**Hand-over note: plate welding customer**

I am back from a contract shop that makes cooling plates and floor panels for rail vehicles. Arc welding distorts its aluminium and the scrap is costly. It wants a numerically controlled machining centre that joins plate by friction stir welding and mills the edges in the same clamping. With similar enquiries I expect 30 machines a year.

- **Work:** 6 mm aluminium plate, with seams 1.4 m long anywhere across a 1.2 m width. Fixtured work is up to 650 mm high and 8 t.
- **Forces:** welding takes 10 kN down and 2 kN along the seam, with the depth held within 0.1 mm. Milling takes 5 kN sideways.
- **Spindle:** 180 N m continuous, and 8,000 rpm.
- **Rapid moves:** 15 m/min level, 12 m/min vertical.
- **Tools:** they own BT50 holders, up to 25 kg each with the tool. At least 20 must change unattended, 200 kg in all.
- **Fixtures:** theirs fit 22 mm T-slots.
- **Site:** a 5.5 x 5.5 m bay, doors shut; 5 m under the crane; no more than 24 t on the concrete floor, without work.
- **Supply:** three-phase 200 V, 45 kW; air at 5 bar.
- **Safety:** people kept from moving parts and chips on every side; stop functions to ISO 13849-1, PL d. Losing power or pressure must not let the spindle fall.
- **Cost:** works cost under EUR 350,000.

Our shop turns, mills, grinds, cuts gears, lasers, bends, welds, routs and paints. The grinder takes longer work than the mills, and the lathe stops just short of 500 mm. Foundries, forges, moulders, extruders, heat treaters, circuit board makers and the usual catalogue suppliers are within reach.

---

## What 10 kN at the pin does

The weld pushes the spindle up with 10 kN. Its axis lies 480 mm in front of the crossrail's guide seats, so the guides see 4.8 kN m. With the two rails 540 mm apart, that is 8.9 kN on each.

The table carries 8 t of work and about 3 t of its own. With the weld force, its six guide blocks average (11,000 x 9.81 + 10,000) / 6 = 19.7 kN. Depth control matters more than strength, so the frame is sized for stiffness.

## Closing the frame round the weld

| Question | Option | At the brief's limits | Result |
|---|---|---|---|
| Frame | Fixed portal, moving table | 4.6 m bed, about 11 t moving | chosen |
| | Moving portal | about 9 t of columns, rail and head moving; two screws kept in step | dearer drive |
| | Single column | 1.2 m throat: 12 kN m bends one open side | pin tilts |
| Tool change | Spindle fetches its own tool | 760 mm more cross travel | chosen |
| | Swinging arm | another two-motion drive | costs more |
| Spindle drive | Motor on the shaft | no side pull | chosen |
| | Belt, 80 mm pulley | 180 / 0.04 = 4.5 kN side pull | loads the rear bearing |

The crossrail is a ribbed box, 830 mm high and 900 mm deep at its foot. Taking only 650 mm of its 27 mm top and bottom walls, I is about 5.7 x 10⁹ mm⁴. Over 2.3 m between column centres, 10 kN bends it 0.004 mm.

Eight M24 bolts hold each column to the bed. Three more behind, and two tie plates in front, hold the crossrail to it. The dowel holes are reamed through both castings after alignment.

## What each axis must push

| Axis | Need | Drive |
|---|---|---|
| Table | 5 kN, and 11 t to accelerate | 45 N m, lead 16 mm: 15.9 kN; peak 45.9 kN |
| Saddle | 5 kN | 38 N m, lead 20 mm: 10.7 kN |
| Ram | 8.1 kN | 22 N m, lead 10 mm: 12.4 kN |
| Spindle | 180 N m | 210 N m |
| Tool disc | 200 kg at 0.52 m = 54 kg m² | 110 N m: about 2 rad/s² |

Screw thrust is torque x 2π x 0.9 / lead.

**Saddle.** Its screw is 2.5 m long between bearing centres. With a root of about 44 mm it whirls near 21.9 x 44 / 2,500² x 10⁷ = 1,540 rpm, of which I allow 80%, or 1,230. A 10 mm lead would need 1,500 rpm even at the 15 m/min asked; a 20 mm lead needs 1,000 at 20 m/min.

**Ram.** It weighs about 1 t. Two 50 mm balance cylinders at 20 bar lift 7.9 kN of its 9.8 kN, so the motor doesn't hold the weight all day. In a weld the screw pushes 10 + 7.9 - 9.8 = 8.1 kN. If both cylinders lose pressure, the weight turns the screw with 9,800 x 0.010 / 2π = 15.6 N m. The spring brake holds 35.

**Guides.** Roller rails, size 55 on table and saddle and 45 on the ram, bear on ground shoulders. Screw housings and nut brackets take thrust through two dowels. One hole is a slot, so the dowels' spacing need not be exact.

**Ends of travel.** A switch trips 3 mm past the software limit. The drive then has 27 mm to stop in before the buffers, which give 10 mm. I estimate 23 mm for a full table, to be tested.

## Spindle and tool holding

Four sealed hybrid bearings of 90 mm bore sit in front, in two tandem pairs; one pair takes the weld thrust, 5 kN a bearing. Chilled oil cools stator and front bearings, and purge air keeps chips out of the nose.

Disc springs draw the holder in with 20 kN. About the taper's 35 mm radius that resists 0.70 kN m, while 5 kN at a tool 130 mm long asks 0.65. That leaves only 7%, which the springs' tolerance can use up: their force has to be measured, and the stack strengthened if it falls short. Longer tools must cut more lightly. The shaft is 495 mm long, the most our lathe takes.

## Twenty-four tools beside the column

Pockets on a 520 mm radius are 136 mm apart, against a 100 mm holder flange. The saddle runs left and carries the ram's lower end through a walled tunnel to the disc. A shutter closes the guard there except during a change. Its air cylinder pushes with only 127 N, and the saddle may not pass until it is down.

## Materials at thirty machines a year

| Pieces | Material | Process and what it asks |
|---|---|---|
| Bed, crossrail | cast iron | sand cast, 1° draft on the drawn faces; seats only ground, as no mill here takes them; their 0.4 mm of stock is too little |
| Columns, table, saddle, ram | cast iron | sand cast; 6 mm of stock on the main seats, milled and ground |
| Screw housings, nut brackets | S235 | milled and bored from bar; seat and dowel holes in one set-up |
| Spindle shaft | 16MnCr5 | turned, nose case-hardened, ground |
| Spindle sleeve, drawbar | 42CrMo4 | turned prehardened |
| Welding tool | stainless 420 | turned, hardened, shank ground |
| Tool forks | 450 HB wear steel | laser cut; springy arms |
| Guards, covers, cabinet | S235, mostly 2-3 mm | laser and press brake |
| Window panes | polycarbonate | routed |

Thirty sets a year carry the patterns. One column fits both sides, so one pattern makes sixty castings.

Guides, screws, motors, spindle bearings, gearmotor, hydraulics, chiller, bellows and controls are bought. Motor mounts, couplings and housings are common to the three feeds, which keeps cost down.

## Cables, building and service

Cables climb inside the right column and most hoses inside the left. One carrier then feeds the saddle and the other the ram. A multi-coupling on the ram's top lets the spindle come out with its own leads.

1. Level the bed on 18 blocks and anchor it; fit the table's rails and drive.
2. Bolt on the columns. Fit guards, way covers, table and magazine while there is free room above, then bolt on the crossrail, align, ream and dowel.
3. Fit the crossrail's guides and drive, then the head, with the spindle built on the bench.
4. Add bellows, head covers, pendant, cabinet and cables.

Rubber plugs in the table top give access to its screws. The crossrail has no railing: a handhold up there would invite people to climb, and wouldn't keep them from falling. Work up there is done from a lift platform with its own guardrails; where the platform can stand has to be worked out.

## Check against the brief

The model below still lacks the front and rear walls, the service platform has no place yet, and the bed and crossrail seats have too little stock. All three hold up its release.

| Target | Verdict |
|---|---|
| Seams 1.4 x 1.2 m | met with the tool setters unbolted: the whole 1.8 x 1.4 m table is reached; with them in place, a low fixture leaves just 1.40 m and no clearance |
| 650 mm high work | met: 785 mm under a 130 mm tool |
| 8 t | to be tested; 19.7 kN a block |
| Weld and milling forces | feeds meet them; bearing life to be tested |
| Depth within 0.1 mm | to be tested; the crossrail's bending is 0.004 mm of it |
| 180 N m, 8,000 rpm | met: 210 N m, 10,000 rpm; bearing heat to be tested |
| Rapids 15 and 12 m/min | met: 20 and 15 |
| 20 tools, 25 kg each, 200 kg | 24 pockets, met; disc sag under heavy neighbours to be tested |
| BT50, 22 mm slots | met |
| Bay, height | bay open until the front and rear walls are placed: 4.9 x 4.9 m without them; height met: 4.33 m with the ram up |
| 24 t | about 20 t estimated; to be weighed |
| 200 V, 45 kW | met only with a cap in the control, to be set before the first full-load run. The spindle and feed motors at full load give about 41 kW, and at a usual 85% efficiency would draw 41 / 0.85 = 48 kW. Hydraulics, chiller, 24 V supply and cooler take 1.5 + 1.8 + 0.5 + 0.1 = 3.9 kW besides, which leaves the drives 41. Capped there, the motors give 41 x 0.85 = 35 kW, and the feeds go without the other 6. That slows them while the spindle pulls hardest, but leaves 9 of their 15 kW, and 5 kN at 15 m/min takes only 5 x 0.25 = 1.25 kW; losses to be tested |
| Air at 5 bar | met: the shutter weighs about 40 N against the cylinder's 127 N, which leaves room for the regulator's loss |
| People kept out on every side | **missed: the front, and the rear behind the columns, are open**. Chip-proof walls must close both, with a guard-locked loading door in front; their room in the 5.5 m bay and their cost have to be worked out |
| Stops to PL d | not shown yet: the circuit has two channels, but its failure rates and diagnostic coverage have to be worked out to ISO 13849-1, then its stops tested |
| Spindle must not fall | met: 35 against 15.6 N m |
| EUR 350,000 | not costed; served by the armless tool change, shared feed parts and single column pattern |

Weak spots that stay open:

- The pin stops 70 mm above the bare table, so work needs a raised fixture. The one supplied holds only short plates; long seams need the customer's own.
- With 0.4 mm of stock, the bed and crossrail seats won't clean up: sand castings this long vary by several millimetres. They need more stock, and a foundry or outside shop with a mill long enough to take it off before we grind; none has been asked yet.
- Stainless 420 softens sooner than hot-work steel, so tool life must be tested.
- The first frame resonance is estimated near 47 Hz, or 2,800 rpm; tests must show whether to avoid that speed.
- The way covers push each other along, so wear at their shoes needs watching.
- The sensor boards' serial link still lacks a crystal for its timing; which one, and where it fits on the board, have to be worked out.

design.py (build123d, millimetres) builds the pieces and their assembly, and ends with product, the parts list, where each made piece names the folder of its shop programs. Its other words: bodies: what moves as one, the first standing still; joins: how the copies of a body hold; joints: a tree, each at 0 in the pose drawn; stops: copies that meet at the end of a range; couples: gears, screws, belts and cables; cables: drawn only; order: each copy with the way it comes from, and how far; show: about six seconds of the product at work; stands: false if it is held, hung or bolted down; mounted: what a wall, door or bench holds; slings: cloth or cord fast to two bodies; carries: the load of its use; yearly: how many are made in a year; spec: the ratings, loads, sizes and flows of such a product; drives: what moves each axis; tools: tool points with their payload; tolerances: datums, sizes and fits that matter, by piece. Part 1 of 7:

FILE: design.py
"""Double-column machining centre with a friction stir welding tool.

The table (axis X) runs along y, the saddle (axis Y) along x, the ram (axis Z) along z. Pieces of the frame and the head
have the machine's datum as their origin: the floor under the spindle. Units and repeated pieces have their own.
"""

import math
from collections import defaultdict
from contextlib import contextmanager
from typing import NamedTuple

from build123d import *


# ---------------------------------------------------------------- sizes

SIDES = (-1, 1)

X_RANGE = (-740, 1360)
Y_RANGE = (-1460, 700)  # 1400 of working travel about the middle, and 760 more to the magazine
Z_RANGE = (-355, 360)
# The castings are annealed at the foundry; their seats are milled, then ground. No mill here takes the bed or the crossrail, so these two have only what a wheel takes
DRAFT, CAST_STOCK, GRINDING_STOCK = 1, 6, 0.4
SLOPE, BLEND = math.tan(math.radians(DRAFT)), 4
EDGE_BREAK = 0.3  # all cut edges of sheet and plate are broken so far before the coat (ISO 13715); they are drawn square

# Bed
BED_Y = (-1920, 2680)  # rear end
BED_Z, BED_FLOOR_Z, WAY_Z = 60, 590, 690
BED_HALF, BED_FLOOR_HALF = 470, 240
WAY_X, WAY_WIDTH = 405, 130
BED_BAYS, BED_RIB, BED_END_WALL = 9, 25, 41
FOOT_HALF, FOOT_T = 575, 45
WING_X, WING_Y, WING_Z = 1520, (440, 1790), 390
WAY_LEVELLERS = [(s * 530, y) for s in SIDES for y in (-1700, -900, -100, 2000, 2480)]
WING_LEVELLERS = [(s * x, y) for s in SIDES for x in (640, 1400) for y in (395, 1835)]
LEVELLERS, ANCHOR_OFF = WAY_LEVELLERS + WING_LEVELLERS, 110
BED_ANCHORS = [(x, y + ANCHOR_OFF) for x, y in WAY_LEVELLERS] + [(x + math.copysign(ANCHOR_OFF, x * (1000 - abs(x))), y) for x, y in WING_LEVELLERS]  # one pulls down beside each leveller
EARTH_AT = (720, 1740)
LEVEL_BLOCK, LEVEL_SEAT, LEVEL_DIMPLE, LEVEL_BOLT = (120, 80, 50), 25, 5, 100

# Columns and crossrail
COLUMN_X, COLUMN_Y, COLUMN_Z = 1150, 500, 400
COLUMN_HALF, COLUMN_DEPTH, COLUMN_HEIGHT = 270, 1230, 1560
COLUMN_WALL, COLUMN_FLANGE, COLUMN_FLANGE_T = 35, 340, 50
COLUMN_CELLS = ((50, 510), (535, 1010), (1035, 1505))
PORTAL_DOWEL = (16, 80)  # its hole is drilled and reamed through both castings once the portal is aligned and bolted
BOLT_PAD, BOLT_PAD_T, RAIL_LUG_T = 50, 3, 50  # the portal's M24 bolts bear on raised pads, which are ground flat
TIE_X, TIE_SIZE, TIE_T, TIE_Z = 145, (170, 210), 15, 1815
COLUMN_COVER, COLUMN_COVER_AT = (180, 580, 15), (130, 1450)
RAIL_X = (-2280, 1740)
RAIL_Z = (COLUMN_Z + COLUMN_HEIGHT, 2800)
RAIL_BACK, RAIL_SEAT_Y, RAIL_RECESS_Y = 1400, 480, 590
RAIL_BAYS, RAIL_WEB = 7, 22
RAIL_WEB_HOLES = (((900, 2480), 360), ((1200, 2200), 200))
Y_GUIDE_Z = (2110, 2650)

# Table; its T-slots are DIN 650, size 22
TABLE_HALF, TABLE_Y, TABLE_Z = 700, (-1060, 740), (760, 980)
TABLE_PLATE, TABLE_RIB, TABLE_CROSS_RIB, TABLE_BAYS, TUNNEL_Z = 52, 40, 26, 6, 855
SLOT_X = range(-600, 601, 200)
SLOT_W, SLOT_HEAD_W, SLOT_LIP, SLOT_DEPTH = 22, 38, 22, 38
GUTTER, GUTTER_Z, PLUG_D, PLUG_T, TABLE_COUNTERBORE = (1460, 65, 55), 884, 24, 8, 23
NIPPLES, TABLE_WALL = [(x, TABLE_Y[0], 820) for x in (-260, -220)], 45

# Saddle and ram
SADDLE_HALF, SADDLE_Z, SADDLE_BOX_Z = 385, (1975, 2900), 2065
SADDLE_FRONT, SADDLE_FLOOR, SADDLE_BACK, SADDLE_PAD = 245, 355, 395, 410
SADDLE_RECESS, SADDLE_WALL, CHEEK_Y, SADDLE_TOWER = 85, 30, -80, (110, 3135)
RAM_HALF, RAM_CHAMFER, RAM_Z = 175, 32, (1715, 3480)
RAM_BORE, RAM_TOP_BORE = 250.1, 200
Z_GUIDE_X = 130
SHELF_T, YOKE_T, YOKE_HALF = 25, 25, 265
BALANCE_X, BALANCE_D, BALANCE_ROD, BALANCE_BORE, BALANCE_LENGTH = 235, 80, 36, 50, 895
PISTON_Z, FLOATING_JOINT = (-480, -420), (45, 50)
BOTTLE_AT, BOTTLE_D, BOTTLE_HEIGHT, BOTTLE_GAUGE_Z = (325, 270), 170, 630, 490


class Guide(NamedTuple):
    """A roller guide's catalogue sizes."""
    width: float
    height: float
    pitch: float
    screw: int
    bore: tuple  # counterbore in the rail: diameter, depth
    block: tuple  # width, length, height over the rail's seat
    holes: tuple  # tapped holes in the block: across, along
    tap: int


GUIDE_55 = Guide(53, 48, 120, 14, (23, 20), (140, 205.5, 70), (116, 95), 14)
GUIDE_45 = Guide(45, 40, 105, 12, (20, 17), (86, 172.5, 70), (60, 60), 10)
X_RAIL, X_BLOCKS = (-1420, 30), (-480, 70, 620)  # start and number of screws; places of the blocks
Y_RAIL, Y_BLOCKS = (-1880, 25), (-270, 270)
Z_RAIL, Z_BLOCKS = (1715, 15), (2205, 2805)
SHOULDER, LEDGE_W = 8, 13  # each rail, and one row of blocks on each axis, is pushed against a ground shoulder


class BallScrew(NamedTuple):
    """A ball screw's catalogue sizes, and the width of its nut's bracket."""
    d: int
    land: int
    journal: int
    nut: int
    flange: int
    circle: int
    bracket: int


class Feed(NamedTuple):
    """A feed drive. z runs along the screw from the far housing's inner face to the motor, y away from the housings' seats."""
    name: str
    at: Location
    travel: tuple
    screw: BallScrew
    lead: int
    reach: int  # from the screw to the bracket's seat
    motor: int  # its length
    torque: tuple  # rated, peak, N m
    speed: int  # mm a second

    @property
    def span(self):
        """Between the housings."""
        return self.travel[1] - self.travel[0] + BRACKET_T + 2 * OVERRUN

    @property
    def nut_z(self):
        """The bracket's far face."""
        return OVERRUN - self.travel[0]


SCREW_63, SCREW_50 = BallScrew(63, 60, 50, 95, 135, 115, 230), BallScrew(50, 50, 40, 75, 110, 93, 144)
# At each end of a travel the nut's bracket is 80 from a housing. 3 further on its tail trips the switch, and the drive stops it within 27 more.
# Only then does it meet the two buffers, which give 10
OVERRUN, BUFFER_LENGTH, BUFFER_GIVE, SWITCH_OUT = 80, 50, 10, 82
OVERTRAVEL = OVERRUN - BUFFER_LENGTH + BUFFER_GIVE
X_FEED = Feed("X", Plane((0, -1080, 740), (-1, 0, 0), (0, 1, 0)).location, X_RANGE, SCREW_63, 16, 74, 330, (45, 130), 333)
Y_FEED = Feed("Y", Plane((-1305, 490, 2380), (0, 0, 1), (1, 0, 0)).location, Y_RANGE, SCREW_50, 20, 80, 300, (38, 107), 333)  # a coarse lead keeps its long screw from whirling
Z_FEED = Feed("Z", Plane((0, 270, 2055), (-1, 0, 0), (0, 0, 1)).location, Z_RANGE, SCREW_50, 10, 95, 305, (22, 64), 250)
FEEDS, SCREW_EFFICIENCY = {feed.name: feed for feed in (X_FEED, Y_FEED, Z_FEED)}, 0.9
HOUSING, SEAL_D, SEAL_Z, BEARING_D, BEARING_Z = (200, 160, 70), 80, (15, 23), 100, (25, 65)
CAP_D, CAP_CIRCLE, LOCKNUT_T, HOUSING_COUNTERBORE, LEAD_IN = 156, 136, 25, 20, 0.8
LANTERN_Z, LANTERN_BORE, MOTOR_Z = 195, 86, 220
MOTOR_SQUARE, MOTOR_SPIGOT, MOTOR_CIRCLE, MOTOR_SHAFT = 174, 114.3, 200, (35, 79)
COUPLING_D, COUPLING_Z = 82, (98, 178)
BRACKET_T, BRACKET_TAIL, NUT_LENGTH, NUT_FLANGE_T = 90, 58, 128, 22
BUFFERS, SWITCH_AT = [(s * 58, 62) for s in SIDES], (-58, -68)
FEED_DOWEL, BRACKET_COUNTERBORE = (12, 40), 13  # two dowels carry the thrust across each seat
DOWEL_DEPTH, DOWEL_SLOT = FEED_DOWEL[1] / 2 + 2, 14  # both are pressed into the casting; the second enters a slot, so their distance may be 1 off
NIP, BEARING_FIT = 0.03, 0.02  # a cap's spigot is ground so much too long, and a bearing's journal so much too large

# Telescopic way covers
STAGES, STAGE_WALL, STAGE_WIDTH, STAGE_TOP, STAGE_HEM, STAGE_STEP = 6, 3, 165, 820, 745, 5
STAGE_STRIP, WIPER_W, WIPER_SQUEEZE = (150, 8, 2.5), 10, 0.2
SHOE_X, SHOE_T, SHOE_SOLE, SHOE_H = (42, 60), 7, 4, 18
STAGE_STROKE = (X_RANGE[1] - X_RANGE[0]) / (STAGES - 1)
STAGE_SPARE = OVERTRAVEL / (STAGES - 1)  # each box has so much in hand at both ends of the travel
STAGE_CLOSED = SHOE_T + STAGE_SPARE
STAGE_LENGTH = STAGE_CLOSED + STAGE_STROKE + STAGE_SPARE + STAGE_STRIP[1] + WIPER_W
STAGE_OUT = {"front": -X_RANGE[0] / (STAGES - 1), "rear": X_RANGE[1] / (STAGES - 1)}
STACK_Y = {"front": TABLE_Y[0] - 3 - (STAGES - 1) * (STAGE_CLOSED + STAGE_OUT["front"]),
           "rear": TABLE_Y[1] + STAGE_LENGTH + STAGE_WALL + (STAGES - 1) * (STAGE_CLOSED + STAGE_OUT["rear"])}
SCREW_SHIELD, SCREW_SHIELD_Y = (255, 150), -1190
SCREW_ROOF = (70, 30)  # half width, and the height of its turned-up edges

# Spindle: z = 0 is the gauge line of the 7/24 No. 50 taper (ISO 297), which takes BT50 holders
GAUGE_Z = 1535
TAPER_D, TAPER_LENGTH, NOSE_D, KEY_W, KEY_R, KEY_DEPTH, KEY_PLAY = 69.85, 101.8, 128.57, 25.4, (36.5, 62), 12.5, 0.04
TAPER_END = TAPER_D - TAPER_LENGTH * 7 / 24
FRONT_BEARING, FRONT_PAIRS = (90, 140, 48), (35, 113)
REAR_BEARING, REAR_Z = (70, 110, 20), 440
ROTOR, STATOR_D, JACKET_D, JACKET_Z = (85, 140, 215, 415), 220, 250, (180, 450)
PRESS_FIT, SPINDLE_FIT = 0.06, 0.004  # the interference of the rotor, and of the spindle's bearings
SNOUT_D, SLEEVE_FLANGE_D, SLEEVE_FLANGE_Z = 170, 310, (155, 180)
# Chilled oil comes in through the rear plate, runs down round the stator, through the flange, round the front bearings, and up out of the flange
STATOR_SLEEVE, STATOR_CHANNELS, STATOR_RINGS, STATOR_RING = (196, 196), (208, (212, 408), 8), (203.5, 416.5), (214, 3.5)  # bore, lower end; floor, span, count
JACKET_ROOM_D, JACKET_ROOMS = 235, ((214, 226), (394, 406))
SNOUT_JACKET_D, SNOUT_ROOM, SNOUT_RINGS, SNOUT_RING = 186, (178, (50, 136)), (40, 145), (170, 3)
PASSAGE_D, PASSAGE_Z, PASSAGE_R, TRANSFER_TUBE = 6.8, 166, {"snout": 77.5, "jacket": 117.5, "port": 141}, (10, 8)
OIL_IN, OIL_DOWN, OIL_OUT, PURGE = 90, 45, 225, 135  # their angles
# The nose is shut by a stepped gap with two grooves; air blows into the upper one and out downward
COLLAR, SEAL_GAP, CAP_GROOVE_D, CAP_GROOVES = (133, 28), 0.6, 137, ((11, 15), (18, 22))
SHAFT_LENGTH = 495  # as long as the lathe takes
SPRING_BORE, SPRING_Z, DRAWBAR_D, PILLAR_D, PILLAR_Z, LEAD_R = 50.6, (202, 480), 25, 22, (462, 545), 86
COLLET_BORE, COLLET_RELIEF, COLLET_Z, RELEASE_STROKE = 40, (48, 112), (126, 185), 10
LAND_BORE, LAND_Z = 26, (COLLET_Z[1] + 2, SPRING_Z[0] - 6)  # with no tool in, the collet rises 2 and stops under this land, 2 short of the plunger
RETAINER, SLEEVE_COUNTERBORE = (100, 144, 4), (20, 13)
HOLDER_LENGTH, HOLDER_GROOVE, TOOL_SHANK, TOOL_PLAY, TOOL_OUT, FLAT_W = 100, (85, -27, -19), 25, 0.02, 30, 16
PIN_LENGTH, PIN_FLAT, SCROLL, SCROLL_ARC = 5.5, 2.7, (1.5, 0.6), (3.6, 8.4, 55)  # the scrolls' width and depth; their centre, radius and first angle
NOZZLE_AT = (45, -135)

# Head covers, bellows, carriers and what stands on the rail
SHEET, SHEET_THICK, SEAT_T = 2, 3, 6
HEAD_FRONT, HEAD_FLAT, HEAD_BACK, HEAD_Z = -230, 265, 312, (1900, 2930)
HOOD_FRONT, HOOD_FLAT, HOOD_HALF, HOOD_Z = -215, 112, 181, (3320, 3930)
ARCH_HALF, ARCH_Y, ARCH_TOP, ARCH_CHAMFER = YOKE_HALF + SHEET, (-48, 170), 3835, 45
BELLOWS_Y, BELLOWS_Z, PLEAT_DEPTH, PLEAT_PITCH, BELLOWS_LIP = (345, 465), (1937, 2820), 52, 46, 28
BELLOWS_GUIDE, PLEAT_OPEN = (2000, 75, 40), 85  # a pleat lies flat at 104, and is never drawn out past 85
VALVE_HOLE, VALVE_TONGUE, LOOM_Z = (140, 60), (120, 175), 3940  # the ram's cables come in from above, well to the right of the Z motor
LOOM_PLUG_Y, LOOM_PLUG, YOKE_HOLE = 30, (150, 124, 50), 130  # flange, body, height
CARRIER_Y, CARRIER_H, CARRIER_R, CARRIER_PITCH, CARRIER_WALL, TONGUE = (420, 620), 55, 75, 70, 1.5, 60
TRAY, TRAY_X, TRAY_Z = (1380, 220, 35), (-1390, 1250), 3130
LEFT_SEAT, RIGHT_SEAT = (-385, -225, 3400), (115, 225, 3815)  # x from, x to, top
LEFT_CARRIER = [(LEFT_SEAT[0], LEFT_SEAT[2] + CARRIER_H), (-1000, LEFT_SEAT[2] + CARRIER_H), (-1735, LEFT_SEAT[2] + CARRIER_H - 35), (-1735, TRAY_Z), (-800, TRAY_Z)]
RIGHT_CARRIER = [(660, TRAY_Z), (1640, TRAY_Z), (1640, 3370), (450, RIGHT_SEAT[2] + CARRIER_H), (RIGHT_SEAT[1] - 30, RIGHT_SEAT[2] + CARRIER_H)]
TRAY_POST_X, TRAY_POST_Y, TRAY_POST, TRAY_BEAM = 900, 560, 80, (700, 60)
PAD, PAD_T = (150, 90), 10
JUNCTION, JUNCTION_AT = (430, 330, 115), (1215, 635, 60)
TERMINALS_X = 108
CABLE_HOLE, RISER_Y, TRUNK_Z, Y_CABLE_AT, HOSE_WAY = 90, 1060, 580, (1650, 2440), (1075, 900)
TOWER_AT, TOWER_TOP, LAMPS = (1475, 900), 4190, ("Red", "Amber", "Green")

# Troughs and guards
TROUGH_X, TROUGH_Z, TROUGH_LENGTH, TROUGH_Y = 790, (645, 830), 2200, -1830
TROUGH_END_Z, LEG, LEG_X, LEG_Y = 775, 40, 765, (-1805, -400, 2545)
GUARD_X, GUARD_Y, GUARD_TOP = (1005, 1122), (-1800, -300, 497), 1760
LEDGE_Z, LEDGE_SLOPE = (780, 885), 10
POST, POST_X, POST_Y, POST_Z, GUARD_FOOT_T = (217, 100), 790, -1832, 895, 8
DOOR_DEPTH, DOOR_LAP, HINGE_D, HINGE_LENGTH, HINGE_OFF = 18, 25, 16, 90, 9
GUARD_DOOR, GUARD_WINDOW, GUARD_DOOR_Z, PANE_T, SEAL_T = (760, 700), (520, 420), 1370, 4, 3
LATCH_Y, LATCH_PLATE, LATCH_BLADE, GUARD_LOCK = 205, (20, 60, 6), (3, 16, 30), (28, 170, 40)
GUARD_ANGLE, GUARD_ANGLE_AT = (40, 790), (665, 1325)  # legs and length; from the wall's middle, and height
SHUTTER, SHUTTER_Z, SHUTTER_STROKE, SHUTTER_OFF = 540, (1320, GUARD_TOP), 435, 5  # it shuts the ram's way through the left guard, and drops for a tool change
SHUTTER_CYLINDER, SHUTTER_BORE, SHUTTER_CARRIAGE, SHUTTER_GUIDE = (-315, 30, 35), 18, (1500, 1600), (30, 12, 800)  # place, square, length of each end
SHUTTER_HOLE = 5.8  # ISO 273 coarse for M5, as the screws of cylinder and guide stand far apart
AIR_PRESSURE = 0.5  # MPa

# Tool magazine: its origin is the floor under the disc
POCKETS, POCKET_R, MAGAZINE_GAUGE = 24, 520, 1520
MAGAZINE_AT = Pos(Y_RANGE[0] - POCKET_R, 0, 0)
STORED = (2, 4, 17, 19, 20, 21)  # pockets that hold a tool
STAND_AT, STAND_POST, STAND_WALL, STAND_Z = (200, 200), 200, 10, (95, 660, 1005)
STAND_FOOT, STAND_FOOT_T, DECK_T, SPLICE_T, LEAD_AT = ((-190, 420), (-70, 620)), 25, 20, 10, (-180, 150)
STAND_LEVELLERS = [(-150, -30), (80, -30), (320, -30), (-150, 280), (-150, 580), (380, 580)]
STAND_ANCHORS = [(0, 580), (240, 580), (380, 480)]
TUB_X, TUB_HALF, TUB_Z = (-640, 564), 605, (1025, 1705)
MAGAZINE_DOOR, MAGAZINE_DOOR_X, MAGAZINE_WINDOW, MAGAZINE_WINDOW_AT = (800, 620), 50, (165, 425), (230, 18)
RAM_GAP, GATE_Z, DUCT_AT, DUCT = 240, (1100, 1330), (40, 545), 100  # the ram's way through the magazine's end and the guard
TUNNEL_LAP, TUNNEL_X = 12, (TUB_X[1] + SHEET, -GUARD_X[1] - 12 - MAGAZINE_AT.position.X)  # it ends 12 short of the guard, and the shutter runs between
MAGAZINE_STOP = Plane((SHEET, -480, 1450), z_dir=(1, 0, 0))
DISC_R, DISC_T, DISC_SHAFT_D, DOWEL_D = 445, 12, 48, 12
DISC_STUB_D, DISC_KEY, DISC_KEY_FLOOR, STRAP_T = 30, (8, 7, 50), 11, 3  # the key is DIN 6885 A
PEDESTAL_LENGTH, PEDESTAL_BORE, PEDESTAL_BEARING = 365, 70, (40, 80, 18)
FORK_T, FORK_CATCH = 6, 1  # each arm springs so far over the holder's groove, and together they hold 150 N
DISC_Z = MAGAZINE_GAUGE + HOLDER_GROOVE[2] - FORK_T - DISC_T

# Pendant: its origin is the floor under the post
PENDANT_AT = Pos(1425, -1790, 0) * Rot(0, 0, -32)
PENDANT, PENDANT_Z = (340, 640, 100), 1020
PENDANT_BORE, LEAD_HOLE, LEAD_HOLE_X, HOSE_HOLE, HOSE_Z = 36, 18, 125, 40, 90
PENDANT_SWING, PENDANT_FLOOR_T, PANEL_HOLE = 45, 8, 22.5
PENDANT_POST, PENDANT_BASE, SWIVEL, SPIGOT, HANDLE_D, HANDLE_BEND = (50, 3), (460, 15), (90, 105), 95, 12, 18
PANELS = {"Display": ((310, 300), (0, 140)), "Keyboard": ((260, 105), (0, -75)), "Key panel": ((160, 75), (50, -185))}  # size, place on the face
BUTTONS = {"Start button": [(-145, -195)], "Hold button": [(-145, -240)], "Stop button": [(-145, -285), (-85, -285)],
           "Selector": [(-100, -180), (-55, -180), (-85, -235), (-30, -250), (45, -255), (120, -255)], "Emergency stop": [(60, -295)],
           "Small button": [(-145, -168), *[(x, -292) for x in (-57, -32, 95, 120, 145)]], "Reset button": [(-7, -292)]}
SMALL_BUTTONS, SMALL_HOLE = ("Small button", "Reset button"), 16.2

# Control cabinet: its origin is the floor under the middle of its back
CABINET_AT = Pos(1600, 1600, 0) * Rot(0, 0, 90)
CABINET, PLINTH, CABINET_TOP = (1400, 580, 1750), 100, 30
UNITS = {"Isolator": ((130, 200, 110), [(-560, 1650)]), "Line filter": ((200, 300, 120), [(-340, 1600)]), "Contactor": ((110, 170, 140), [(-130, 1650), (110, 1650)]),
         "24 V supply": ((90, 170, 130), [(250, 1650)]), "Control unit": ((220, 380, 180), [(480, 1560)]),
         "Regenerative supply": ((200, 420, 280), [(-520, 1050)]), "Spindle drive": ((200, 420, 280), [(-290, 1050)]),
         "Servo drive": ((90, 420, 280), [(x, 1050) for x in (-110, 100, 220, 340)]),
         "Braking unit": ((420, 120, 130), [(-380, 1355)]), "Safety controller": ((160, 130, 120), [(520, 1050)]),
         "Branch breakers": ((160, 130, 90), [(520, 850)]), "Earth terminals": ((160, 110, 50), [(520, 1220)])}  # width, height, depth; places
ISOLATOR_SHAFT, ISOLATOR_REACH = 8, 20  # the square shaft ends so far behind the door's face, 20 deep in the handle's fork
SENSOR_BOARD, BOARD_T, BOARD_INSET, BOARD_HOLE, STANDOFF = (150, 80), 2, 6, 3.2, 10
BOARD_TERMINALS = [(-55 + 22 * k, -26) for k in range(6)]
HYDRAULIC_AT, CHILLER_AT, CABINET_HOLES, MAINS_HOLE = (-1620, 2250), (-1150, 2290), (300, 420, 540), 63.5

# On the table
FIXTURE_Y, FIXTURE_HALF, FIXTURE_CHAMFER, FIXTURE_T = -20, 458, 80, 130
FIXTURE_RELIEF = (315, 45)  # half width, height
PLATEN_D, PLATEN_T, PLATEN_COUNTERBORE = 830, 100, 26
BAR_HOLE, BAR_HOLES, BAR_HOLE_Z = (20, 30), (8, 7), 65  # round the platen's rim: diameter and depth; count and first angle
ANVIL, WORK, CLAMP_BAR, CLAMP_X, CLAMP_HEEL = (520, 480, 20), (110, 440, 6), (60, 440, 14), 120, 12
SETTER_AT, SETTER, SETTER_BASE, SETTER_HOODS, SETTER_TOP = (600, -945), (190, 110, 400), (200, 204, 10), {"Left": 295, "Right": 180}, 440

TUBES = {"Trough leg": (LEG, 3, TROUGH_Z[0] - PAD_T), "Tray post": (TRAY_POST, 4, TRAY_Z - SHEET_THICK - TRAY_BEAM[1] - RAIL_Z[1] - PAD_T),
         "Tray beam": (TRAY_BEAM[1], 3, TRAY_BEAM[0]), "Cable duct": (DUCT, 3, RAIL_Z[0] - 5 - TUB_Z[1] - SHEET)}  # size, wall, length
PITCH = {3: 0.5, 4: 0.7, 5: 0.8, 6: 1, 8: 1.25, 10: 1.5, 12: 1.75, 14: 2, 16: 2, 20: 2.5, 24: 3}
TAP_DRILL = {3: 2.5, 4: 3.3, 5: 4.2, 6: 5, 8: 6.8, 10: 8.5, 12: 10.2, 14: 12, 16: 14, 20: 17.5, 24: 21}
CLINCH, STANDOFF_D = {4: (5.4, 7.9, 2), 6: (8.7, 11, 4)}, 4.2  # a clinch nut's hole, diameter and height
CLEARANCE = {3: 3.4, 4: 4.5, 5: 5.5, 6: 6.6, 8: 9, 10: 11, 12: 13.5, 14: 15.5, 16: 17.5, 20: 22, 24: 26}
UP, DOWN, LEFT, RIGHT, FRONT, BACK = (Vector(v) for v in ((0, 0, 1), (0, 0, -1), (-1, 0, 0), (1, 0, 0), (0, -1, 0), (0, 1, 0)))
HOME, CUT = Location(), Mode.SUBTRACT

# ---------------------------------------------------------------- features


def about(middle, size):
    return middle - size / 2, middle + size / 2


def side(s, a, b):
    """The span from a to b on the right (s = 1) or the left (s = -1)."""
    return tuple(sorted((s * a, s * b)))


def bays(span, count, rib):
    """Equal spans with a rib between each two."""
    pitch = (span[1] - span[0] + rib) / count
    return [(span[0] + k * pitch, span[0] + (k + 1) * pitch - rib) for k in range(count)]


def ring(circle, count, first=0):
    return [(circle / 2 * math.cos(a := math.radians(first + 360 * k / count)), circle / 2 * math.sin(a)) for k in range(count)]


def polar(r, angle):
    return ring(2 * r, 1, angle)[0]


def corners(u, v, r=0):
    return [(u[0], v[0], r), (u[1], v[0], r), (u[1], v[1], r), (u[0], v[1], r)]


def mirrored(half):
    """A whole outline from its right half."""
    return [*half, *[(-p[0], *p[1:]) for p in half[::-1]]]


def from_left(half):
    """A whole path from its right half, which starts near the middle."""
    return mirrored(half)[len(half):] + half


def outline(points):
    """A sketch through (u, v) or (u, v, radius)."""
    with BuildSketch() as sketch:
        Polygon(*[p[:2] for p in points], align=None)
        for u, v, r in (p for p in points if len(p) > 2 and p[2]):
            fillet(sketch.vertices().sort_by_distance((u, v, 0))[0], r)
    return sketch.sketch


def prism(axis, span, points, taper=0, mode=Mode.ADD):
    """Extrudes an outline over a span of an axis. Its points are (y, z) for X, (x, z) for Y and (x, y) for Z."""
    plane = {"X": Plane.YZ.offset(span[0]), "Y": Plane.XZ.offset(-span[0]), "Z": Plane.XY.offset(span[0])}[axis]
    way = {"X": RIGHT, "Y": BACK, "Z": UP}[axis] * math.copysign(1, span[1] - span[0])
    face = (plane * outline(points)).face()
    return extrude(face if face.normal_at().dot(way) > 0 else -face, amount=abs(span[1] - span[0]), taper=taper, mode=mode)


def slab(x, y, z, mode=Mode.ADD):
    with Locations((min(x), min(y), min(z))):
        return Box(abs(x[1] - x[0]), abs(y[1] - y[0]), abs(z[1] - z[0]), align=Align.MIN, mode=mode)


def rod(d, at, way, length, mode=Mode.ADD):
    with Locations(Plane(at, z_dir=way).location):
        return Cylinder(d / 2, length, align=(Align.CENTER, Align.CENTER, Align.MIN), mode=mode)


def turned(profile, mode=Mode.ADD):
    """Revolves (diameter, z) about z."""
    return revolve(Plane.XZ * outline([(d / 2, z) for d, z in profile]), Axis.Z, mode=mode)


def bush(bore, d, z, edge=0.5):
    """The profile of a ring with chamfered edges."""
    return [(bore + 2 * edge, z[0]), (d - 2 * edge, z[0]), (d, z[0] + edge), (d, z[1] - edge), (d - 2 * edge, z[1]), (bore + 2 * edge, z[1]), (bore, z[1] - edge), (bore, z[0] + edge)]


def band(path, t, r, skip=0):
    """The outline of a strip of thickness t that lies skip to the left of a path, with bends of inside radius r."""
    points = [Vector(*p) for p in path]
    runs = [(b - a).normalized() for a, b in zip(points, points[1:])]
    near, far = [], []
    for point, before, after in zip(points, [runs[0], *runs], [*runs, runs[-1]]):
        across, turn = UP.cross(before + after) / (1 + before.dot(after)), before.cross(after).Z
        radii = (0, 0) if abs(turn) < 1e-9 else (r + t, r) if turn > 0 else (r, r + t)
        near.append((*tuple(point + across * skip)[:2], radii[0]))
        far.append((*tuple(point + across * (skip + t))[:2], radii[1]))
    return near + far[::-1]


def folded(axis, span, path, t=SHEET, r=None):
    """Bent sheet: the path is one of its faces, and the metal lies to the left."""
    return prism(axis, span, band(path, t, r or t))


def pan(width, length, heights, t=SHEET):
    """A sheet tray on z = 0 with flanges at -x, +x, -y and +y (0 for none), relieved at the corners."""
    heights = heights if isinstance(heights, tuple) else (heights,) * 4
    ends, relief, gap = (-width / 2, width / 2, -length / 2, length / 2), 2 * t + 0.5, t + 0.3
    inset = lambda by: [e + (by if h else 0) * (1 if k % 2 == 0 else -1) for k, (e, h) in enumerate(zip(ends, heights))]
    with BuildPart() as tray:
        for axis, first, other in (("Y", 0, 2), ("X", 2, 0)):
            (a, b), (ha, hb) = ends[first:first + 2], heights[first:first + 2]
            if ha or hb:
                folded(axis, inset(relief)[other:other + 2], [(a, ha)] * bool(ha) + [(a, 0), (b, 0)] + [(b, hb)] * bool(hb), t)
            for wall, h in (((a, a + t), ha), ((b - t, b), hb)):
                if h:
                    prism(axis, inset(gap)[other:other + 2], corners(wall, (2 * t + 1, h)))
    return tray.part


def tube(axis, span, middle, size, wall):
    """A square hollow section."""
    prism(axis, span, corners(about(middle[0], size), about(middle[1], size), 2 * wall))
    prism(axis, span, corners(about(middle[0], size - 2 * wall), about(middle[1], size - 2 * wall), wall), mode=CUT)


def bent_tube(points, d, radius):
    with BuildLine() as path:
        FilletPolyline(*points, radius=radius)
    with BuildSketch(Plane(points[0], z_dir=Vector(points[1]) - Vector(points[0]))) as section:
        Circle(d / 2)
    sweep(section.sketch, path.wire())


# ---------------------------------------------------------------- screws and their holes

HEADS = {"Cap": "ISO4762", "Button": "ISO7380", "Hex": "ISO4017", "Pan": "ISO7045"}
HOLES = []  # every hole that a piece's function drills; its programs are written from this


class Screws(NamedTuple):
    """Like screws: where their heads bear, the side that they come from, and the thickness that they clamp."""
    head: str
    d: int
    length: int
    grip: float
    way: Vector
    seats: list
    sheet: float = 0  # the thickness of the sheet, if they go into clinch nuts behind one

    @property
    def size(self):
        return f"M{self.d}x{self.length}"

    @property
    def name(self):
        return f"{self.head} screw {self.size}"

    def at(self, *places):
        """The pattern at each of these places, which all face the same way."""
        moved = lambda place, v: (place * Pos(v)).position
        return self._replace(way=moved(places[0], self.way) - places[0].position, seats=[moved(place, s) for place in places for s in self.seats])

    def threads(self):
        """The tapped holes, for a bought piece's list."""
        return [thread(False, self.d, Vector(s) - self.way * self.grip, Vector(s) - self.way * (self.length + 2 * PITCH[self.d])) for s in self.seats]


def thread(male, d, start, end, pitch=None):
    return {"male": male, "d": d, "pitch": pitch or PITCH[d], "from": list(start), "to": list(end)}


def drill(seats, way, d, depth, tap=0, fine=0, ream=False):
    """Holes drilled from the side way; with tap, the thread runs to depth and the core two pitches on. fine: a fine pitch."""
    core, end = (d - fine if fine else TAP_DRILL[d], depth + 2 * PITCH[d]) if tap else (d, depth)
    with BuildPart() as tool:
        turned([(0, 0), (d, 0), (d, -depth), *[(core, -depth), (core, -end)] * bool(tap), (0, -end - 0.3 * core)])
    add([Plane(s, z_dir=way).location * tool.part for s in seats], mode=CUT)
    HOLES.extend({"at": Vector(s), "along": -way, "d": core, "depth": end, **({"tap": d, "tap_depth": depth} if tap else {}), **({"pitch": fine} if fine else {}), **({"ream": d} if ream else {})} for s in seats)


def through(*patterns):
    for p in patterns:
        drill(p.seats, p.way, CLEARANCE[p.d], p.grip + 0.5)


def tapped(*patterns):
    for p in patterns:
        mouths = [Vector(s) - p.way * p.grip for s in p.seats]
        if p.sheet:
            drill(mouths, p.way, CLINCH[p.d][0], p.sheet + 0.5)
        else:
            drill(mouths, p.way, p.d, math.ceil(p.length - p.grip + 2 * PITCH[p.d]), tap=True)


def tapped_through(t, *patterns):
    for p in patterns:
        drill([Vector(s) - p.way * p.grip for s in p.seats], p.way, p.d, math.ceil(t + 2 * PITCH[p.d]), tap=True)


def dowelled(spots, way, places=(HOME,)):
    """Reamed holes for half of each feed dowel, drilled from the side way at each of these places."""
    for at in places:
        drill([(at * Pos(p)).position for p in spots], (at * Pos(way)).position - at.position, FEED_DOWEL[0], DOWEL_DEPTH, ream=True)


def hole_and_slot(spots, way):
    """What goes over two feed dowels: a round hole, and a slot of the same width that points at it."""
    dowelled(spots, way)
    with BuildSketch(Plane(spots[1], RIGHT, way), mode=Mode.PRIVATE) as slot:
        SlotOverall(DOWEL_SLOT, FEED_DOWEL[0])
    extrude(slot.sketch, DOWEL_DEPTH, dir=-way, mode=CUT)


def counterbored(screws, d, depth):
    with Locations(*[Plane(s, z_dir=screws.way).location for s in screws.seats]):
        Cylinder(d / 2, depth, align=(Align.CENTER, Align.CENTER, Align.MIN), mode=CUT)
    through(screws)


# Guides: a rail's z runs along it from its start, y away from its seat
X_GUIDES = [Plane((s * WAY_X, X_RAIL[0], WAY_Z), LEFT, BACK).location for s in SIDES]
Y_GUIDES = [Plane((Y_RAIL[0], RAIL_SEAT_Y, z), UP, RIGHT).location for z in Y_GUIDE_Z]
Z_GUIDES = [Plane((s * Z_GUIDE_X, RAM_HALF, Z_RAIL[0]), RIGHT, UP).location for s in SIDES]


def rail_screws(guide, count):
    seat = guide.height - guide.bore[1]
    return Screws("Cap", guide.screw, 5 * round((seat + 1.5 * guide.screw) / 5), seat, BACK, [(0, seat, (k + 0.5) * guide.pitch) for k in range(count)])


def block_screws(guide, grip, length):
    return Screws("Cap", guide.tap, length, grip, BACK, [(s * guide.holes[0] / 2, guide.block[2] + grip, t * guide.holes[1] / 2) for s in SIDES for t in SIDES])


def blocks(guides, rail, places):
    return [at * Pos(0, 0, p - rail[0]) for at in guides for p in places]


X_RAIL_SCREWS = rail_screws(GUIDE_55, X_RAIL[1]).at(*X_GUIDES)
Y_RAIL_SCREWS = rail_screws(GUIDE_55, Y_RAIL[1]).at(*Y_GUIDES)
Z_RAIL_SCREWS = rail_screws(GUIDE_45, Z_RAIL[1]).at(*Z_GUIDES)
BLOCK_55_SCREWS, BLOCK_45_SCREWS = block_screws(GUIDE_55, SADDLE_PAD - SADDLE_FLOOR, 75), block_screws(GUIDE_45, SADDLE_BACK - SADDLE_FRONT, 160)
X_BLOCK_SCREWS = block_screws(GUIDE_55, 130, 150).at(*blocks(X_GUIDES, X_RAIL, X_BLOCKS))
Y_BLOCK_SCREWS = BLOCK_55_SCREWS.at(*blocks(Y_GUIDES, Y_RAIL, Y_BLOCKS))
Z_BLOCK_SCREWS = BLOCK_45_SCREWS.at(*blocks(Z_GUIDES, Z_RAIL, Z_BLOCKS))

# Feed drives: a housing's z runs outward from its inner face
HOUSING_SCREWS = Screws("Cap", 12, 140, 125, BACK, [(s * 80, 125 - HOUSING[1] / 2, z) for s in SIDES for z in (16, 54)])
HOUSING_DOWELS = [(s * 80, -HOUSING[1] / 2, HOUSING[2] / 2) for s in SIDES]
SCREW_ROOF_SCREWS = Screws("Button", 6, 10, SHEET, BACK, [(s * 48, HOUSING[1] / 2 + SHEET, HOUSING[2] / 2) for s in SIDES])
CAP_SCREWS = Screws("Cap", 8, 25, 12, UP, [(*p, HOUSING[2] + 12) for p in ring(CAP_CIRCLE, 4, 45)])
LANTERN_SCREWS = Screws("Cap", 8, 150, 140, UP, [(*p, HOUSING[2] + 140) for p in ring(CAP_CIRCLE, 4, 45)])
MOTOR_SCREWS = Screws("Cap", 12, 35, 18, UP, [(*p, MOTOR_Z + 18) for p in ring(MOTOR_CIRCLE, 4, 45)])


def ends(feed):
    """The far housing and the motor's."""
    return feed.at * Rot(0, 180, 0), feed.at * Pos(0, 0, feed.span)


def nut_screws(feed):
    return Screws("Cap", 10, 35, NUT_FLANGE_T, UP, [(*p, BRACKET_T + NUT_FLANGE_T) for p in ring(feed.screw.circle, 4, 45)])


def bracket_screws(feed):
    """Those of Z pass through the bracket into the ram; the others come through the table and the saddle."""
    spots = [(s * (feed.screw.bracket / 2 - 15), z) for s in SIDES for z in (20, BRACKET_T - 20)]
    if feed is Z_FEED:
        return Screws("Cap", 12, 160, BRACKET_TAIL - BRACKET_COUNTERBORE + feed.reach, FRONT, [(x, BRACKET_COUNTERBORE - BRACKET_TAIL, z) for x, z in spots])
    return Screws("Cap", 14, 80, 55, BACK, [(x, feed.reach + 55, z) for x, z in spots])


def bracket_dowels(feed):
    return [(s * (feed.screw.bracket / 2 - 15), feed.reach, BRACKET_T / 2) for s in SIDES]


def bracket_at(feed):
    return feed.at * Pos(0, 0, feed.nut_z)


X_HOUSING_SCREWS, Y_HOUSING_SCREWS, Z_HOUSING_SCREWS = (HOUSING_SCREWS.at(*ends(f)) for f in (X_FEED, Y_FEED, Z_FEED))
X_NUT_SCREWS, Y_NUT_SCREWS, Z_NUT_SCREWS = (bracket_screws(f).at(bracket_at(f)) for f in (X_FEED, Y_FEED, Z_FEED))
X_SEAT_Z, Y_SEAT_Y, Z_SEAT_Y = X_FEED.at.position.Z - HOUSING[1] / 2, Y_FEED.at.position.Y + HOUSING[1] / 2, Z_FEED.at.position.Y + HOUSING[1] / 2
SHIELD_SCREWS = Screws("Button", 8, 16, SHEET_THICK, UP, [(s * 80, SCREW_SHIELD_Y - 25, X_SEAT_Z + SHEET_THICK) for s in SIDES])


def sheet_screws(grip, way, seats, d=4):
    """They go into clinch nuts behind thin sheet, and end flush with them."""
    return Screws("Button", d, grip + SHEET + CLINCH[d][2], grip, way, seats, SHEET)


# Portal
COLUMNS = [Pos(s * COLUMN_X, COLUMN_Y, COLUMN_Z) for s in SIDES]
COLUMN_GRIP, RAIL_GRIP = COLUMN_FLANGE_T + BOLT_PAD_T, RAIL_LUG_T + BOLT_PAD_T
COLUMN_BOLTS = Screws("Hex", 24, 90, COLUMN_GRIP, UP, [(s * (COLUMN_FLANGE - 32), y, COLUMN_GRIP) for s in SIDES for y in range(100, 1200, 340)])
RAIL_BOLTS = Screws("Hex", 24, 90, RAIL_GRIP, UP, [(x, RAIL_BACK + 50 - COLUMN_Y, COLUMN_HEIGHT + RAIL_GRIP) for x in (-160, 0, 160)])
COLUMN_DOWELS = [(s * (COLUMN_FLANGE - 32), y, COLUMN_FLANGE_T) for s, y in zip(SIDES, (270, 950))]
RAIL_DOWEL = Pos(80, RAIL_BOLTS.seats[0][1], COLUMN_HEIGHT + RAIL_LUG_T)
EARTH_SCREWS = {6: Screws("Button", 6, 10, 1, UP, [(0, 0, 1)]), 8: Screws("Button", 8, 16, 2, UP, [(0, 0, 2)])}
LUGS = {6: ("Earth lug", 13, 1, 7), 8: ("Heavy earth lug", 18, 2, 12)}  # for 16 and 35 mm2: name, the ring's diameter and thickness, the barrel's diameter
BED_EARTHS = {d: Pos(s * EARTH_AT[0], EARTH_AT[1], WING_Z) * Rot(0, 0, 90) for s, d in zip(SIDES, LUGS)}
TIES = [Pos(s * TIE_X, 0, TIE_Z - COLUMN_Z) for s in SIDES]
TIE_LOWER, TIE_UPPER = (Screws("Cap", 12, 35, TIE_T, FRONT, [(x, -TIE_T, z) for x in (-60, -20, 20, 60) for z in rows]) for rows in ((27, 110), (185,)))
COLUMN_HOLE = Plane((0, COLUMN_DEPTH - (TRUNK_Z - COLUMN_Z - CABLE_HOLE / 2 - 6) * SLOPE, TRUNK_Z - COLUMN_Z), z_dir=BACK)
CLEAT_SCREWS = Screws("Button", 8, 16, SHEET_THICK, FRONT, [(0, -SHEET_THICK, z - COLUMN_Z) for z in (1250, 1450)])
COLUMN_COVERS = [Plane((-s * COLUMN_COVER_AT[0], 0, COLUMN_COVER_AT[1] - COLUMN_Z), RIGHT, FRONT).location for s in SIDES]
COLUMN_COVER_SCREWS = Screws("Button", 6, 25, COLUMN_COVER[2], UP, [(s * (COLUMN_COVER[0] / 2 - 15), t * (COLUMN_COVER[1] / 2 - 15), COLUMN_COVER[2]) for s in SIDES for t in SIDES])
RAIL_ENDS = {"Left": (RAIL_X[0], LEFT), "Right": (RAIL_X[1], RIGHT)}
END_PLATE_SCREWS = {k: Screws("Button", 8, 16, SHEET_THICK, way, [(x + way.X * SHEET_THICK, y, z) for y, z in ((640, 2010), (640, 2760), (1150, 2760), (1360, 2010))]) for k, (x, way) in RAIL_ENDS.items()}
BELLOWS_SPOTS = [(BELLOWS_Y[0] - BELLOWS_LIP + 12, z) for z in (2100, 2400, 2700)]
BELLOWS_OUTER = {k: Screws("Button", 6, 10, 1.5, -way, [(x - way.X * 1.5, *p) for p in BELLOWS_SPOTS], SHEET_THICK) for k, (x, way) in RAIL_ENDS.items()}
BELLOWS_INNER = {k: Screws("Button", 6, 10, 1.5, way, [(way.X * (SADDLE_HALF + 1.5), *p) for p in BELLOWS_SPOTS]) for k, (_, way) in RAIL_ENDS.items()}
BELLOWS_GUIDES = [Pos(x, COLUMN_Y, BELLOWS_Z[1] - PLEAT_DEPTH - 0.5) for x in (RAIL_X[0] + 5 + BELLOWS_GUIDE[0] / 2, RAIL_X[1] - 5 - BELLOWS_GUIDE[0] / 2)]
BELLOWS_GUIDE_SCREWS = Screws("Button", 8, 16, SHEET_THICK, FRONT, [(x, -SHEET_THICK, -24) for x in range(-900, 901, 600)])
PAD_SCREWS = Screws("Cap", 10, 25, PAD_T, UP, [(s * (PAD[0] / 2 - 17), 0, PAD_T) for s in SIDES])
TRAY_PADS = [Pos(s * TRAY_POST_X, TRAY_POST_Y, RAIL_Z[1]) for s in SIDES]
TOWER_PAD = Pos(*TOWER_AT, RAIL_Z[1])
JUNCTIONS = [Plane((s * JUNCTION_AT[0], JUNCTION_AT[1], RAIL_Z[1] + JUNCTION[1] / 2), LEFT, BACK).location for s in SIDES]
JUNCTION_SCREWS = Screws("Button", 8, 12, SHEET, BACK, [(s * 170, SHEET - JUNCTION[1] / 2, 60) for s in SIDES])
JUNCTION_HOLES = [Plane((0, t * JUNCTION[1] / 2, JUNCTION_AT[2]), z_dir=BACK * t) for t in SIDES]
JUNCTION_LID_SCREWS = [sheet_screws(SHEET, way, [(way.X * JUNCTION[0] / 2, t * 110, JUNCTION[2] - 14) for t in SIDES]) for way in (LEFT, RIGHT)]
RAIL_CABLE_HOLES = [(s * JUNCTION_AT[0], JUNCTION_AT[1] + JUNCTION_AT[2], RAIL_Z[1]) for s in SIDES]


def board_screws(size):
    return Screws("Pan", 3, 6, BOARD_T, UP, [(s * (size[0] / 2 - BOARD_INSET), t * (size[1] / 2 - BOARD_INSET), BOARD_T) for s in SIDES for t in SIDES])


JUNCTION_BOARD = Pos(-100, 50, SHEET + STANDOFF)
JUNCTION_EARTH, LID_EARTH = Pos(-60, -80, SHEET), Plane((-60, -80, JUNCTION[2] - SHEET), RIGHT, DOWN).location
TERMINAL_SCREWS = sheet_screws(4, UP, [(TERMINALS_X + s * 70, 0, SHEET + 4) for s in SIDES])

# Table, troughs and guards
TABLE_MIDDLE = sum(TABLE_Y) / 2
TABLE_ENDS = [Pos(0, TABLE_Y[0], 0), Pos(0, TABLE_Y[1], 0) * Rot(0, 0, 180)]
GUTTER_SCREWS = Screws("Button", 6, 10, SHEET, FRONT, [(x, -SHEET, GUTTER_Z + 35) for x in (-500, -100, 100, 500)])
DRAG_Z = STAGE_TOP + (STAGES - 1) * STAGE_STEP
DRAG_SCREWS = Screws("Button", 6, 12, SHEET_THICK, FRONT, [(s * 45, -SHEET_THICK, DRAG_Z + 24) for s in SIDES])
STACKS = {(end, s): Pos(s * WAY_X, STACK_Y[end], 0) * Rot(0, 0, 180 * (end == "rear")) for end in STACK_Y for s in SIDES}
STACK_SCREWS = Screws("Button", 8, 16, SHEET_THICK, UP, [(s * 35, -21, WAY_Z + SHEET_THICK) for s in SIDES])
TROUGHS = [Pos(0, TROUGH_Y + (k + 0.5) * TROUGH_LENGTH, 0) * Rot(0, 0, turn) for turn in (0, 180) for k in (0, 1)]
TROUGH_WAY = Vector(1, 0, SLOPE).normalized()
TROUGH_SCREWS = Screws("Button", 8, 16, SHEET_THICK, TROUGH_WAY, [Vector(BED_HALF + 18 * SLOPE, y, WAY_Z - 18) + TROUGH_WAY * SHEET_THICK for y in (-1000, -350, 350, 1000)])
LIP_X = TROUGH_X - SHEET_THICK - SHEET
GUARD_WALLS = {"front": (GUARD_X[0], GUARD_Y[:2], (-320, 0, 320)), "rear": (GUARD_X[1], GUARD_Y[1:], (0,))}  # outer face, span, screws
LIP_SCREWS = {k: Screws("Button", 6, 10, SHEET, LEFT, [(LIP_X, y, LEDGE_Z[0] + 25) for y in spots], SHEET_THICK) for k, (_, _, spots) in GUARD_WALLS.items()}
GUARD_FEET = {s: Pos(0, POST_Y + SHEET + GUARD_FOOT_T / 2) * Rot(0, 0, 90 - 90 * s) for s in SIDES}
POST_SCREWS = {s: Screws("Button", 8, 10, SHEET, FRONT, [(s * (POST_X + 30), POST_Y, POST_Z + z) for z in (30, 160)]) for s in SIDES}


def wall_place(k, s):
    return Pos(0, sum(GUARD_WALLS[k][1]) / 2, 0) * Rot(0, 0, 90 - 90 * s)


def catch_screws(door):
    """A door's frame: the wall is z = 0, x runs from the hinges to the catch."""
    return sheet_screws(4, UP, [(door[0] / 2 - 14, t * 18, 4) for t in SIDES])


def latch_at(door):
    return Pos(door[0] / 2 - 14, LATCH_Y)


GUARD_LOCK_SCREWS = Screws("Button", 5, 12, SHEET, UP, [(0, y, 0) for y in (-35, -130)])
LATCH_SCREWS = Screws("Button", 5, 8, SHEET, DOWN, [(0, t * 21, DOOR_DEPTH - SHEET) for t in SIDES])
GUARD_ANGLES = [Pos(GUARD_X[0] - SHEET, t * GUARD_ANGLE_AT[0], GUARD_ANGLE_AT[1]) * Rot(90 - 90 * t, 0, 0) for t in SIDES]
GUARD_ANGLE_SCREWS = Screws("Button", 6, 10, SHEET, LEFT, [(-SHEET, 0, z) for z in (-375, 0, 375)], SHEET)

SHUTTER_AT = Plane((-GUARD_X[1], 0, 0), FRONT, LEFT).location  # the left guard's outer face; y is up
SHUTTER_RUN = (SHUTTER_CARRIAGE[0] - SHUTTER_STROKE, SHUTTER_CARRIAGE[1])
SHUTTER_SCREWS = Screws("Button", 5, 8, SHEET, DOWN, [(-SHUTTER / 2 - 17, sum(SHUTTER_CARRIAGE) / 2 + t * 30, SHUTTER_OFF) for t in SIDES])
SHUTTER_CYLINDER_SCREWS = Screws("Button", 5, 12, SHEET, DOWN, [(SHUTTER_CYLINDER[0], y + t * 18, -SHEET) for t, y in zip(SIDES, SHUTTER_RUN)])
SHUTTER_GUIDE_SCREWS = Screws("Button", 5, 8, SHEET, DOWN, [(SHUTTER / 2 + 11, GUARD_TOP - y, -SHEET) for y in (40, 400, 760)])


def handle_screws(door):
    return Screws("Button", 5, 8, SHEET, DOWN, [(door[0] / 2 - 52, t * 50, DOOR_DEPTH - SHEET) for t in SIDES])


GUARD_DOOR_AT = Plane((GUARD_X[0], 0, GUARD_DOOR_Z), FRONT, RIGHT).location
MAGAZINE_DOOR_AT = Plane((MAGAZINE_DOOR_X, -TUB_HALF, sum(TUB_Z) / 2), RIGHT, FRONT).location
CABINET_DOOR = (CABINET[0] / 2 - 30, CABINET[2] + 10)
CABINET_DOORS = [Plane((s * (CABINET_DOOR[0] / 2 + 3), -CABINET[1], PLINTH - 20 + CABINET_DOOR[1] / 2), LEFT * s, FRONT).location for s in SIDES]
LOCK_AT, DOOR_EARTH = Pos(CABINET_DOOR[0] / 2 - 55, 130, DOOR_DEPTH), Plane((90 - CABINET_DOOR[0] / 2, 0, DOOR_DEPTH - SHEET), RIGHT, DOWN).location
CAM_Z = (-DOOR_DEPTH - SHEET - 4.1, -DOOR_DEPTH - SHEET - 0.1)  # behind the mullion
CAM_SCREW = Screws("Button", 5, 8, 0.5, DOWN, [(0, 0, CAM_Z[0])])

# Head
SHELF_Z, YOKE_Z = SADDLE_Z[1] + SHELF_T, RAM_Z[1] + YOKE_T
SHELF_SCREWS = Screws("Cap", 12, 40, SHELF_T, UP, [(x, y, SHELF_Z) for x, y in ((372, -50), (372, 130), (205, 265), (205, 372))])
SHELVES = [Pos(0, 0, 2 * SADDLE_Z[1] + SHELF_T) * Rot(0, 180, 0), HOME]
SHELF_SCREWS_BOTH = SHELF_SCREWS._replace(seats=[(s * x, y, z) for s in SIDES for x, y, z in SHELF_SCREWS.seats])
CYLINDERS = [Pos(s * BALANCE_X, 0, SHELF_Z) for s in SIDES]
CYLINDER_SCREWS = Screws("Cap", 10, 35, 20, UP, [(s * 25, t * 56, 20) for s in SIDES for t in SIDES])
ROD_SCREWS = Screws("Cap", 16, 50, YOKE_T, UP, [(0, 0, YOKE_Z - SHELF_Z)])
ROD_TOP = RAM_Z[1] - SHELF_Z - FLOATING_JOINT[1]
ROD_STUD = Screws("Cap", 16, 22, 0, UP, [(0, 0, ROD_TOP)])  # the floating joint's own
RAM_CIRCLE, RAM_END_WALL, PILOT_D = 282, 52, 8.5  # four holes of each end are in line and go right through, to tie the ram down for milling
YOKE_SCREWS = Screws("Cap", 12, 45, YOKE_T, UP, [(x, y, YOKE_Z) for x, y in ring(RAM_CIRCLE, 6) if abs(y) > 1])
YOKE_BOARD = Pos(-160, 95, YOKE_Z + STANDOFF)
VALVE_SCREWS = Screws("Cap", 6, 16, 8, UP, [(180, y, YOKE_Z + 8) for y in (45, 150)])
LOOM_PLUG_SCREWS = Screws("Cap", 6, 20, 10, UP, [(s * 62, LOOM_PLUG_Y + t * 62, YOKE_Z + 10) for s in SIDES for t in SIDES])
ARCH_SCREWS = [Screws("Button", 6, 10, SHEET, way, [(way.X * (YOKE_HALF + SHEET), y, RAM_Z[1] + YOKE_T / 2) for y in (-25, 140)]) for way in (LEFT, RIGHT)]
HEAD_SCREWS = [Screws("Button", 6, 10, SHEET, way, [(way.X * (SADDLE_HALF + SHEET), y, z) for y in (-40, 285) for z in (2110, 2480, 2850)]) for way in (LEFT, RIGHT)]
SEAT_SCREWS = {"Left": Screws("Button", 8, 16, SEAT_T, BACK, [(x, SADDLE_BACK + SEAT_T, z) for x in (LEFT_SEAT[0] + 25, LEFT_SEAT[1] - 25) for z in (2835, 2875)]),
               "Right": Screws("Button", 8, 20, SEAT_T + SHEET, BACK, [(x, ARCH_Y[1] + SHEET + SEAT_T, RAM_Z[1] + YOKE_T / 2) for x in (RIGHT_SEAT[0] + 25, RIGHT_SEAT[1] - 20)])}
ARCH_BACK_SCREW = Screws("Button", 8, 12, SHEET, BACK, [(-200, ARCH_Y[1] + SHEET, RAM_Z[1] + YOKE_T / 2)])


def tongue_screws(x, z, sheet=0):
    return Screws("Button", 6, 10, CARRIER_WALL, UP, [(x, sum(CARRIER_Y) / 2 + t * 60, z + CARRIER_WALL) for t in SIDES], sheet)


TRAYS = [Pos(x, sum(CARRIER_Y) / 2, TRAY_Z) * Rot(0, 0, turn) for x, turn in zip(TRAY_X, (0, 180))]
CARRIER_SCREWS = {"Left": (tongue_screws(LEFT_CARRIER[-1][0] + 35, TRAY_Z, SHEET_THICK), tongue_screws(LEFT_CARRIER[0][0] + 35, LEFT_SEAT[2])),
                  "Right": (tongue_screws(RIGHT_CARRIER[0][0] - 35, TRAY_Z, SHEET_THICK), tongue_screws(RIGHT_CARRIER[-1][0] - 35, RIGHT_SEAT[2]))}

# Spindle
SPINDLE_AT = Pos(0, 0, GAUGE_Z)
NOSE_CAP_SCREWS = Screws("Cap", 6, 30, 22, DOWN, [(*p, 8) for p in ring(155, 8, 22.5)])
SLEEVE_SCREWS = Screws("Cap", 12, 35, 25 - SLEEVE_COUNTERBORE[1], DOWN, [(*p, SLEEVE_FLANGE_Z[0] + SLEEVE_COUNTERBORE[1]) for p in ring(RAM_CIRCLE, 6)])  # sunk, to pass over the stored tools
JACKET_SCREWS = Screws("Cap", 6, 35, 25, DOWN, [(*p, SLEEVE_FLANGE_Z[0]) for p in ring(235, 8, 22.5)])
REAR_PLATE_SCREWS = Screws("Cap", 6, 20, 12, UP, [(*p, PILLAR_Z[0]) for p in ring(235, 8, 22.5)])
STATOR_SCREWS = Screws("Cap", 6, 35, PILLAR_Z[0] - REAR_Z, UP, [(*p, PILLAR_Z[0]) for p in ring(208, 6, 15)])
RETAINER_SCREWS = Screws("Cap", 6, 12, RETAINER[2], DOWN, [(*p, REAR_Z - RETAINER[2]) for p in ring(126, 4, 45)])
PILLAR_SCREWS = Screws("Cap", 10, 120, PILLAR_Z[1] - PILLAR_Z[0] + 20, UP, [(*p, PILLAR_Z[1] + 20) for p in ring(170, 4, 45)])
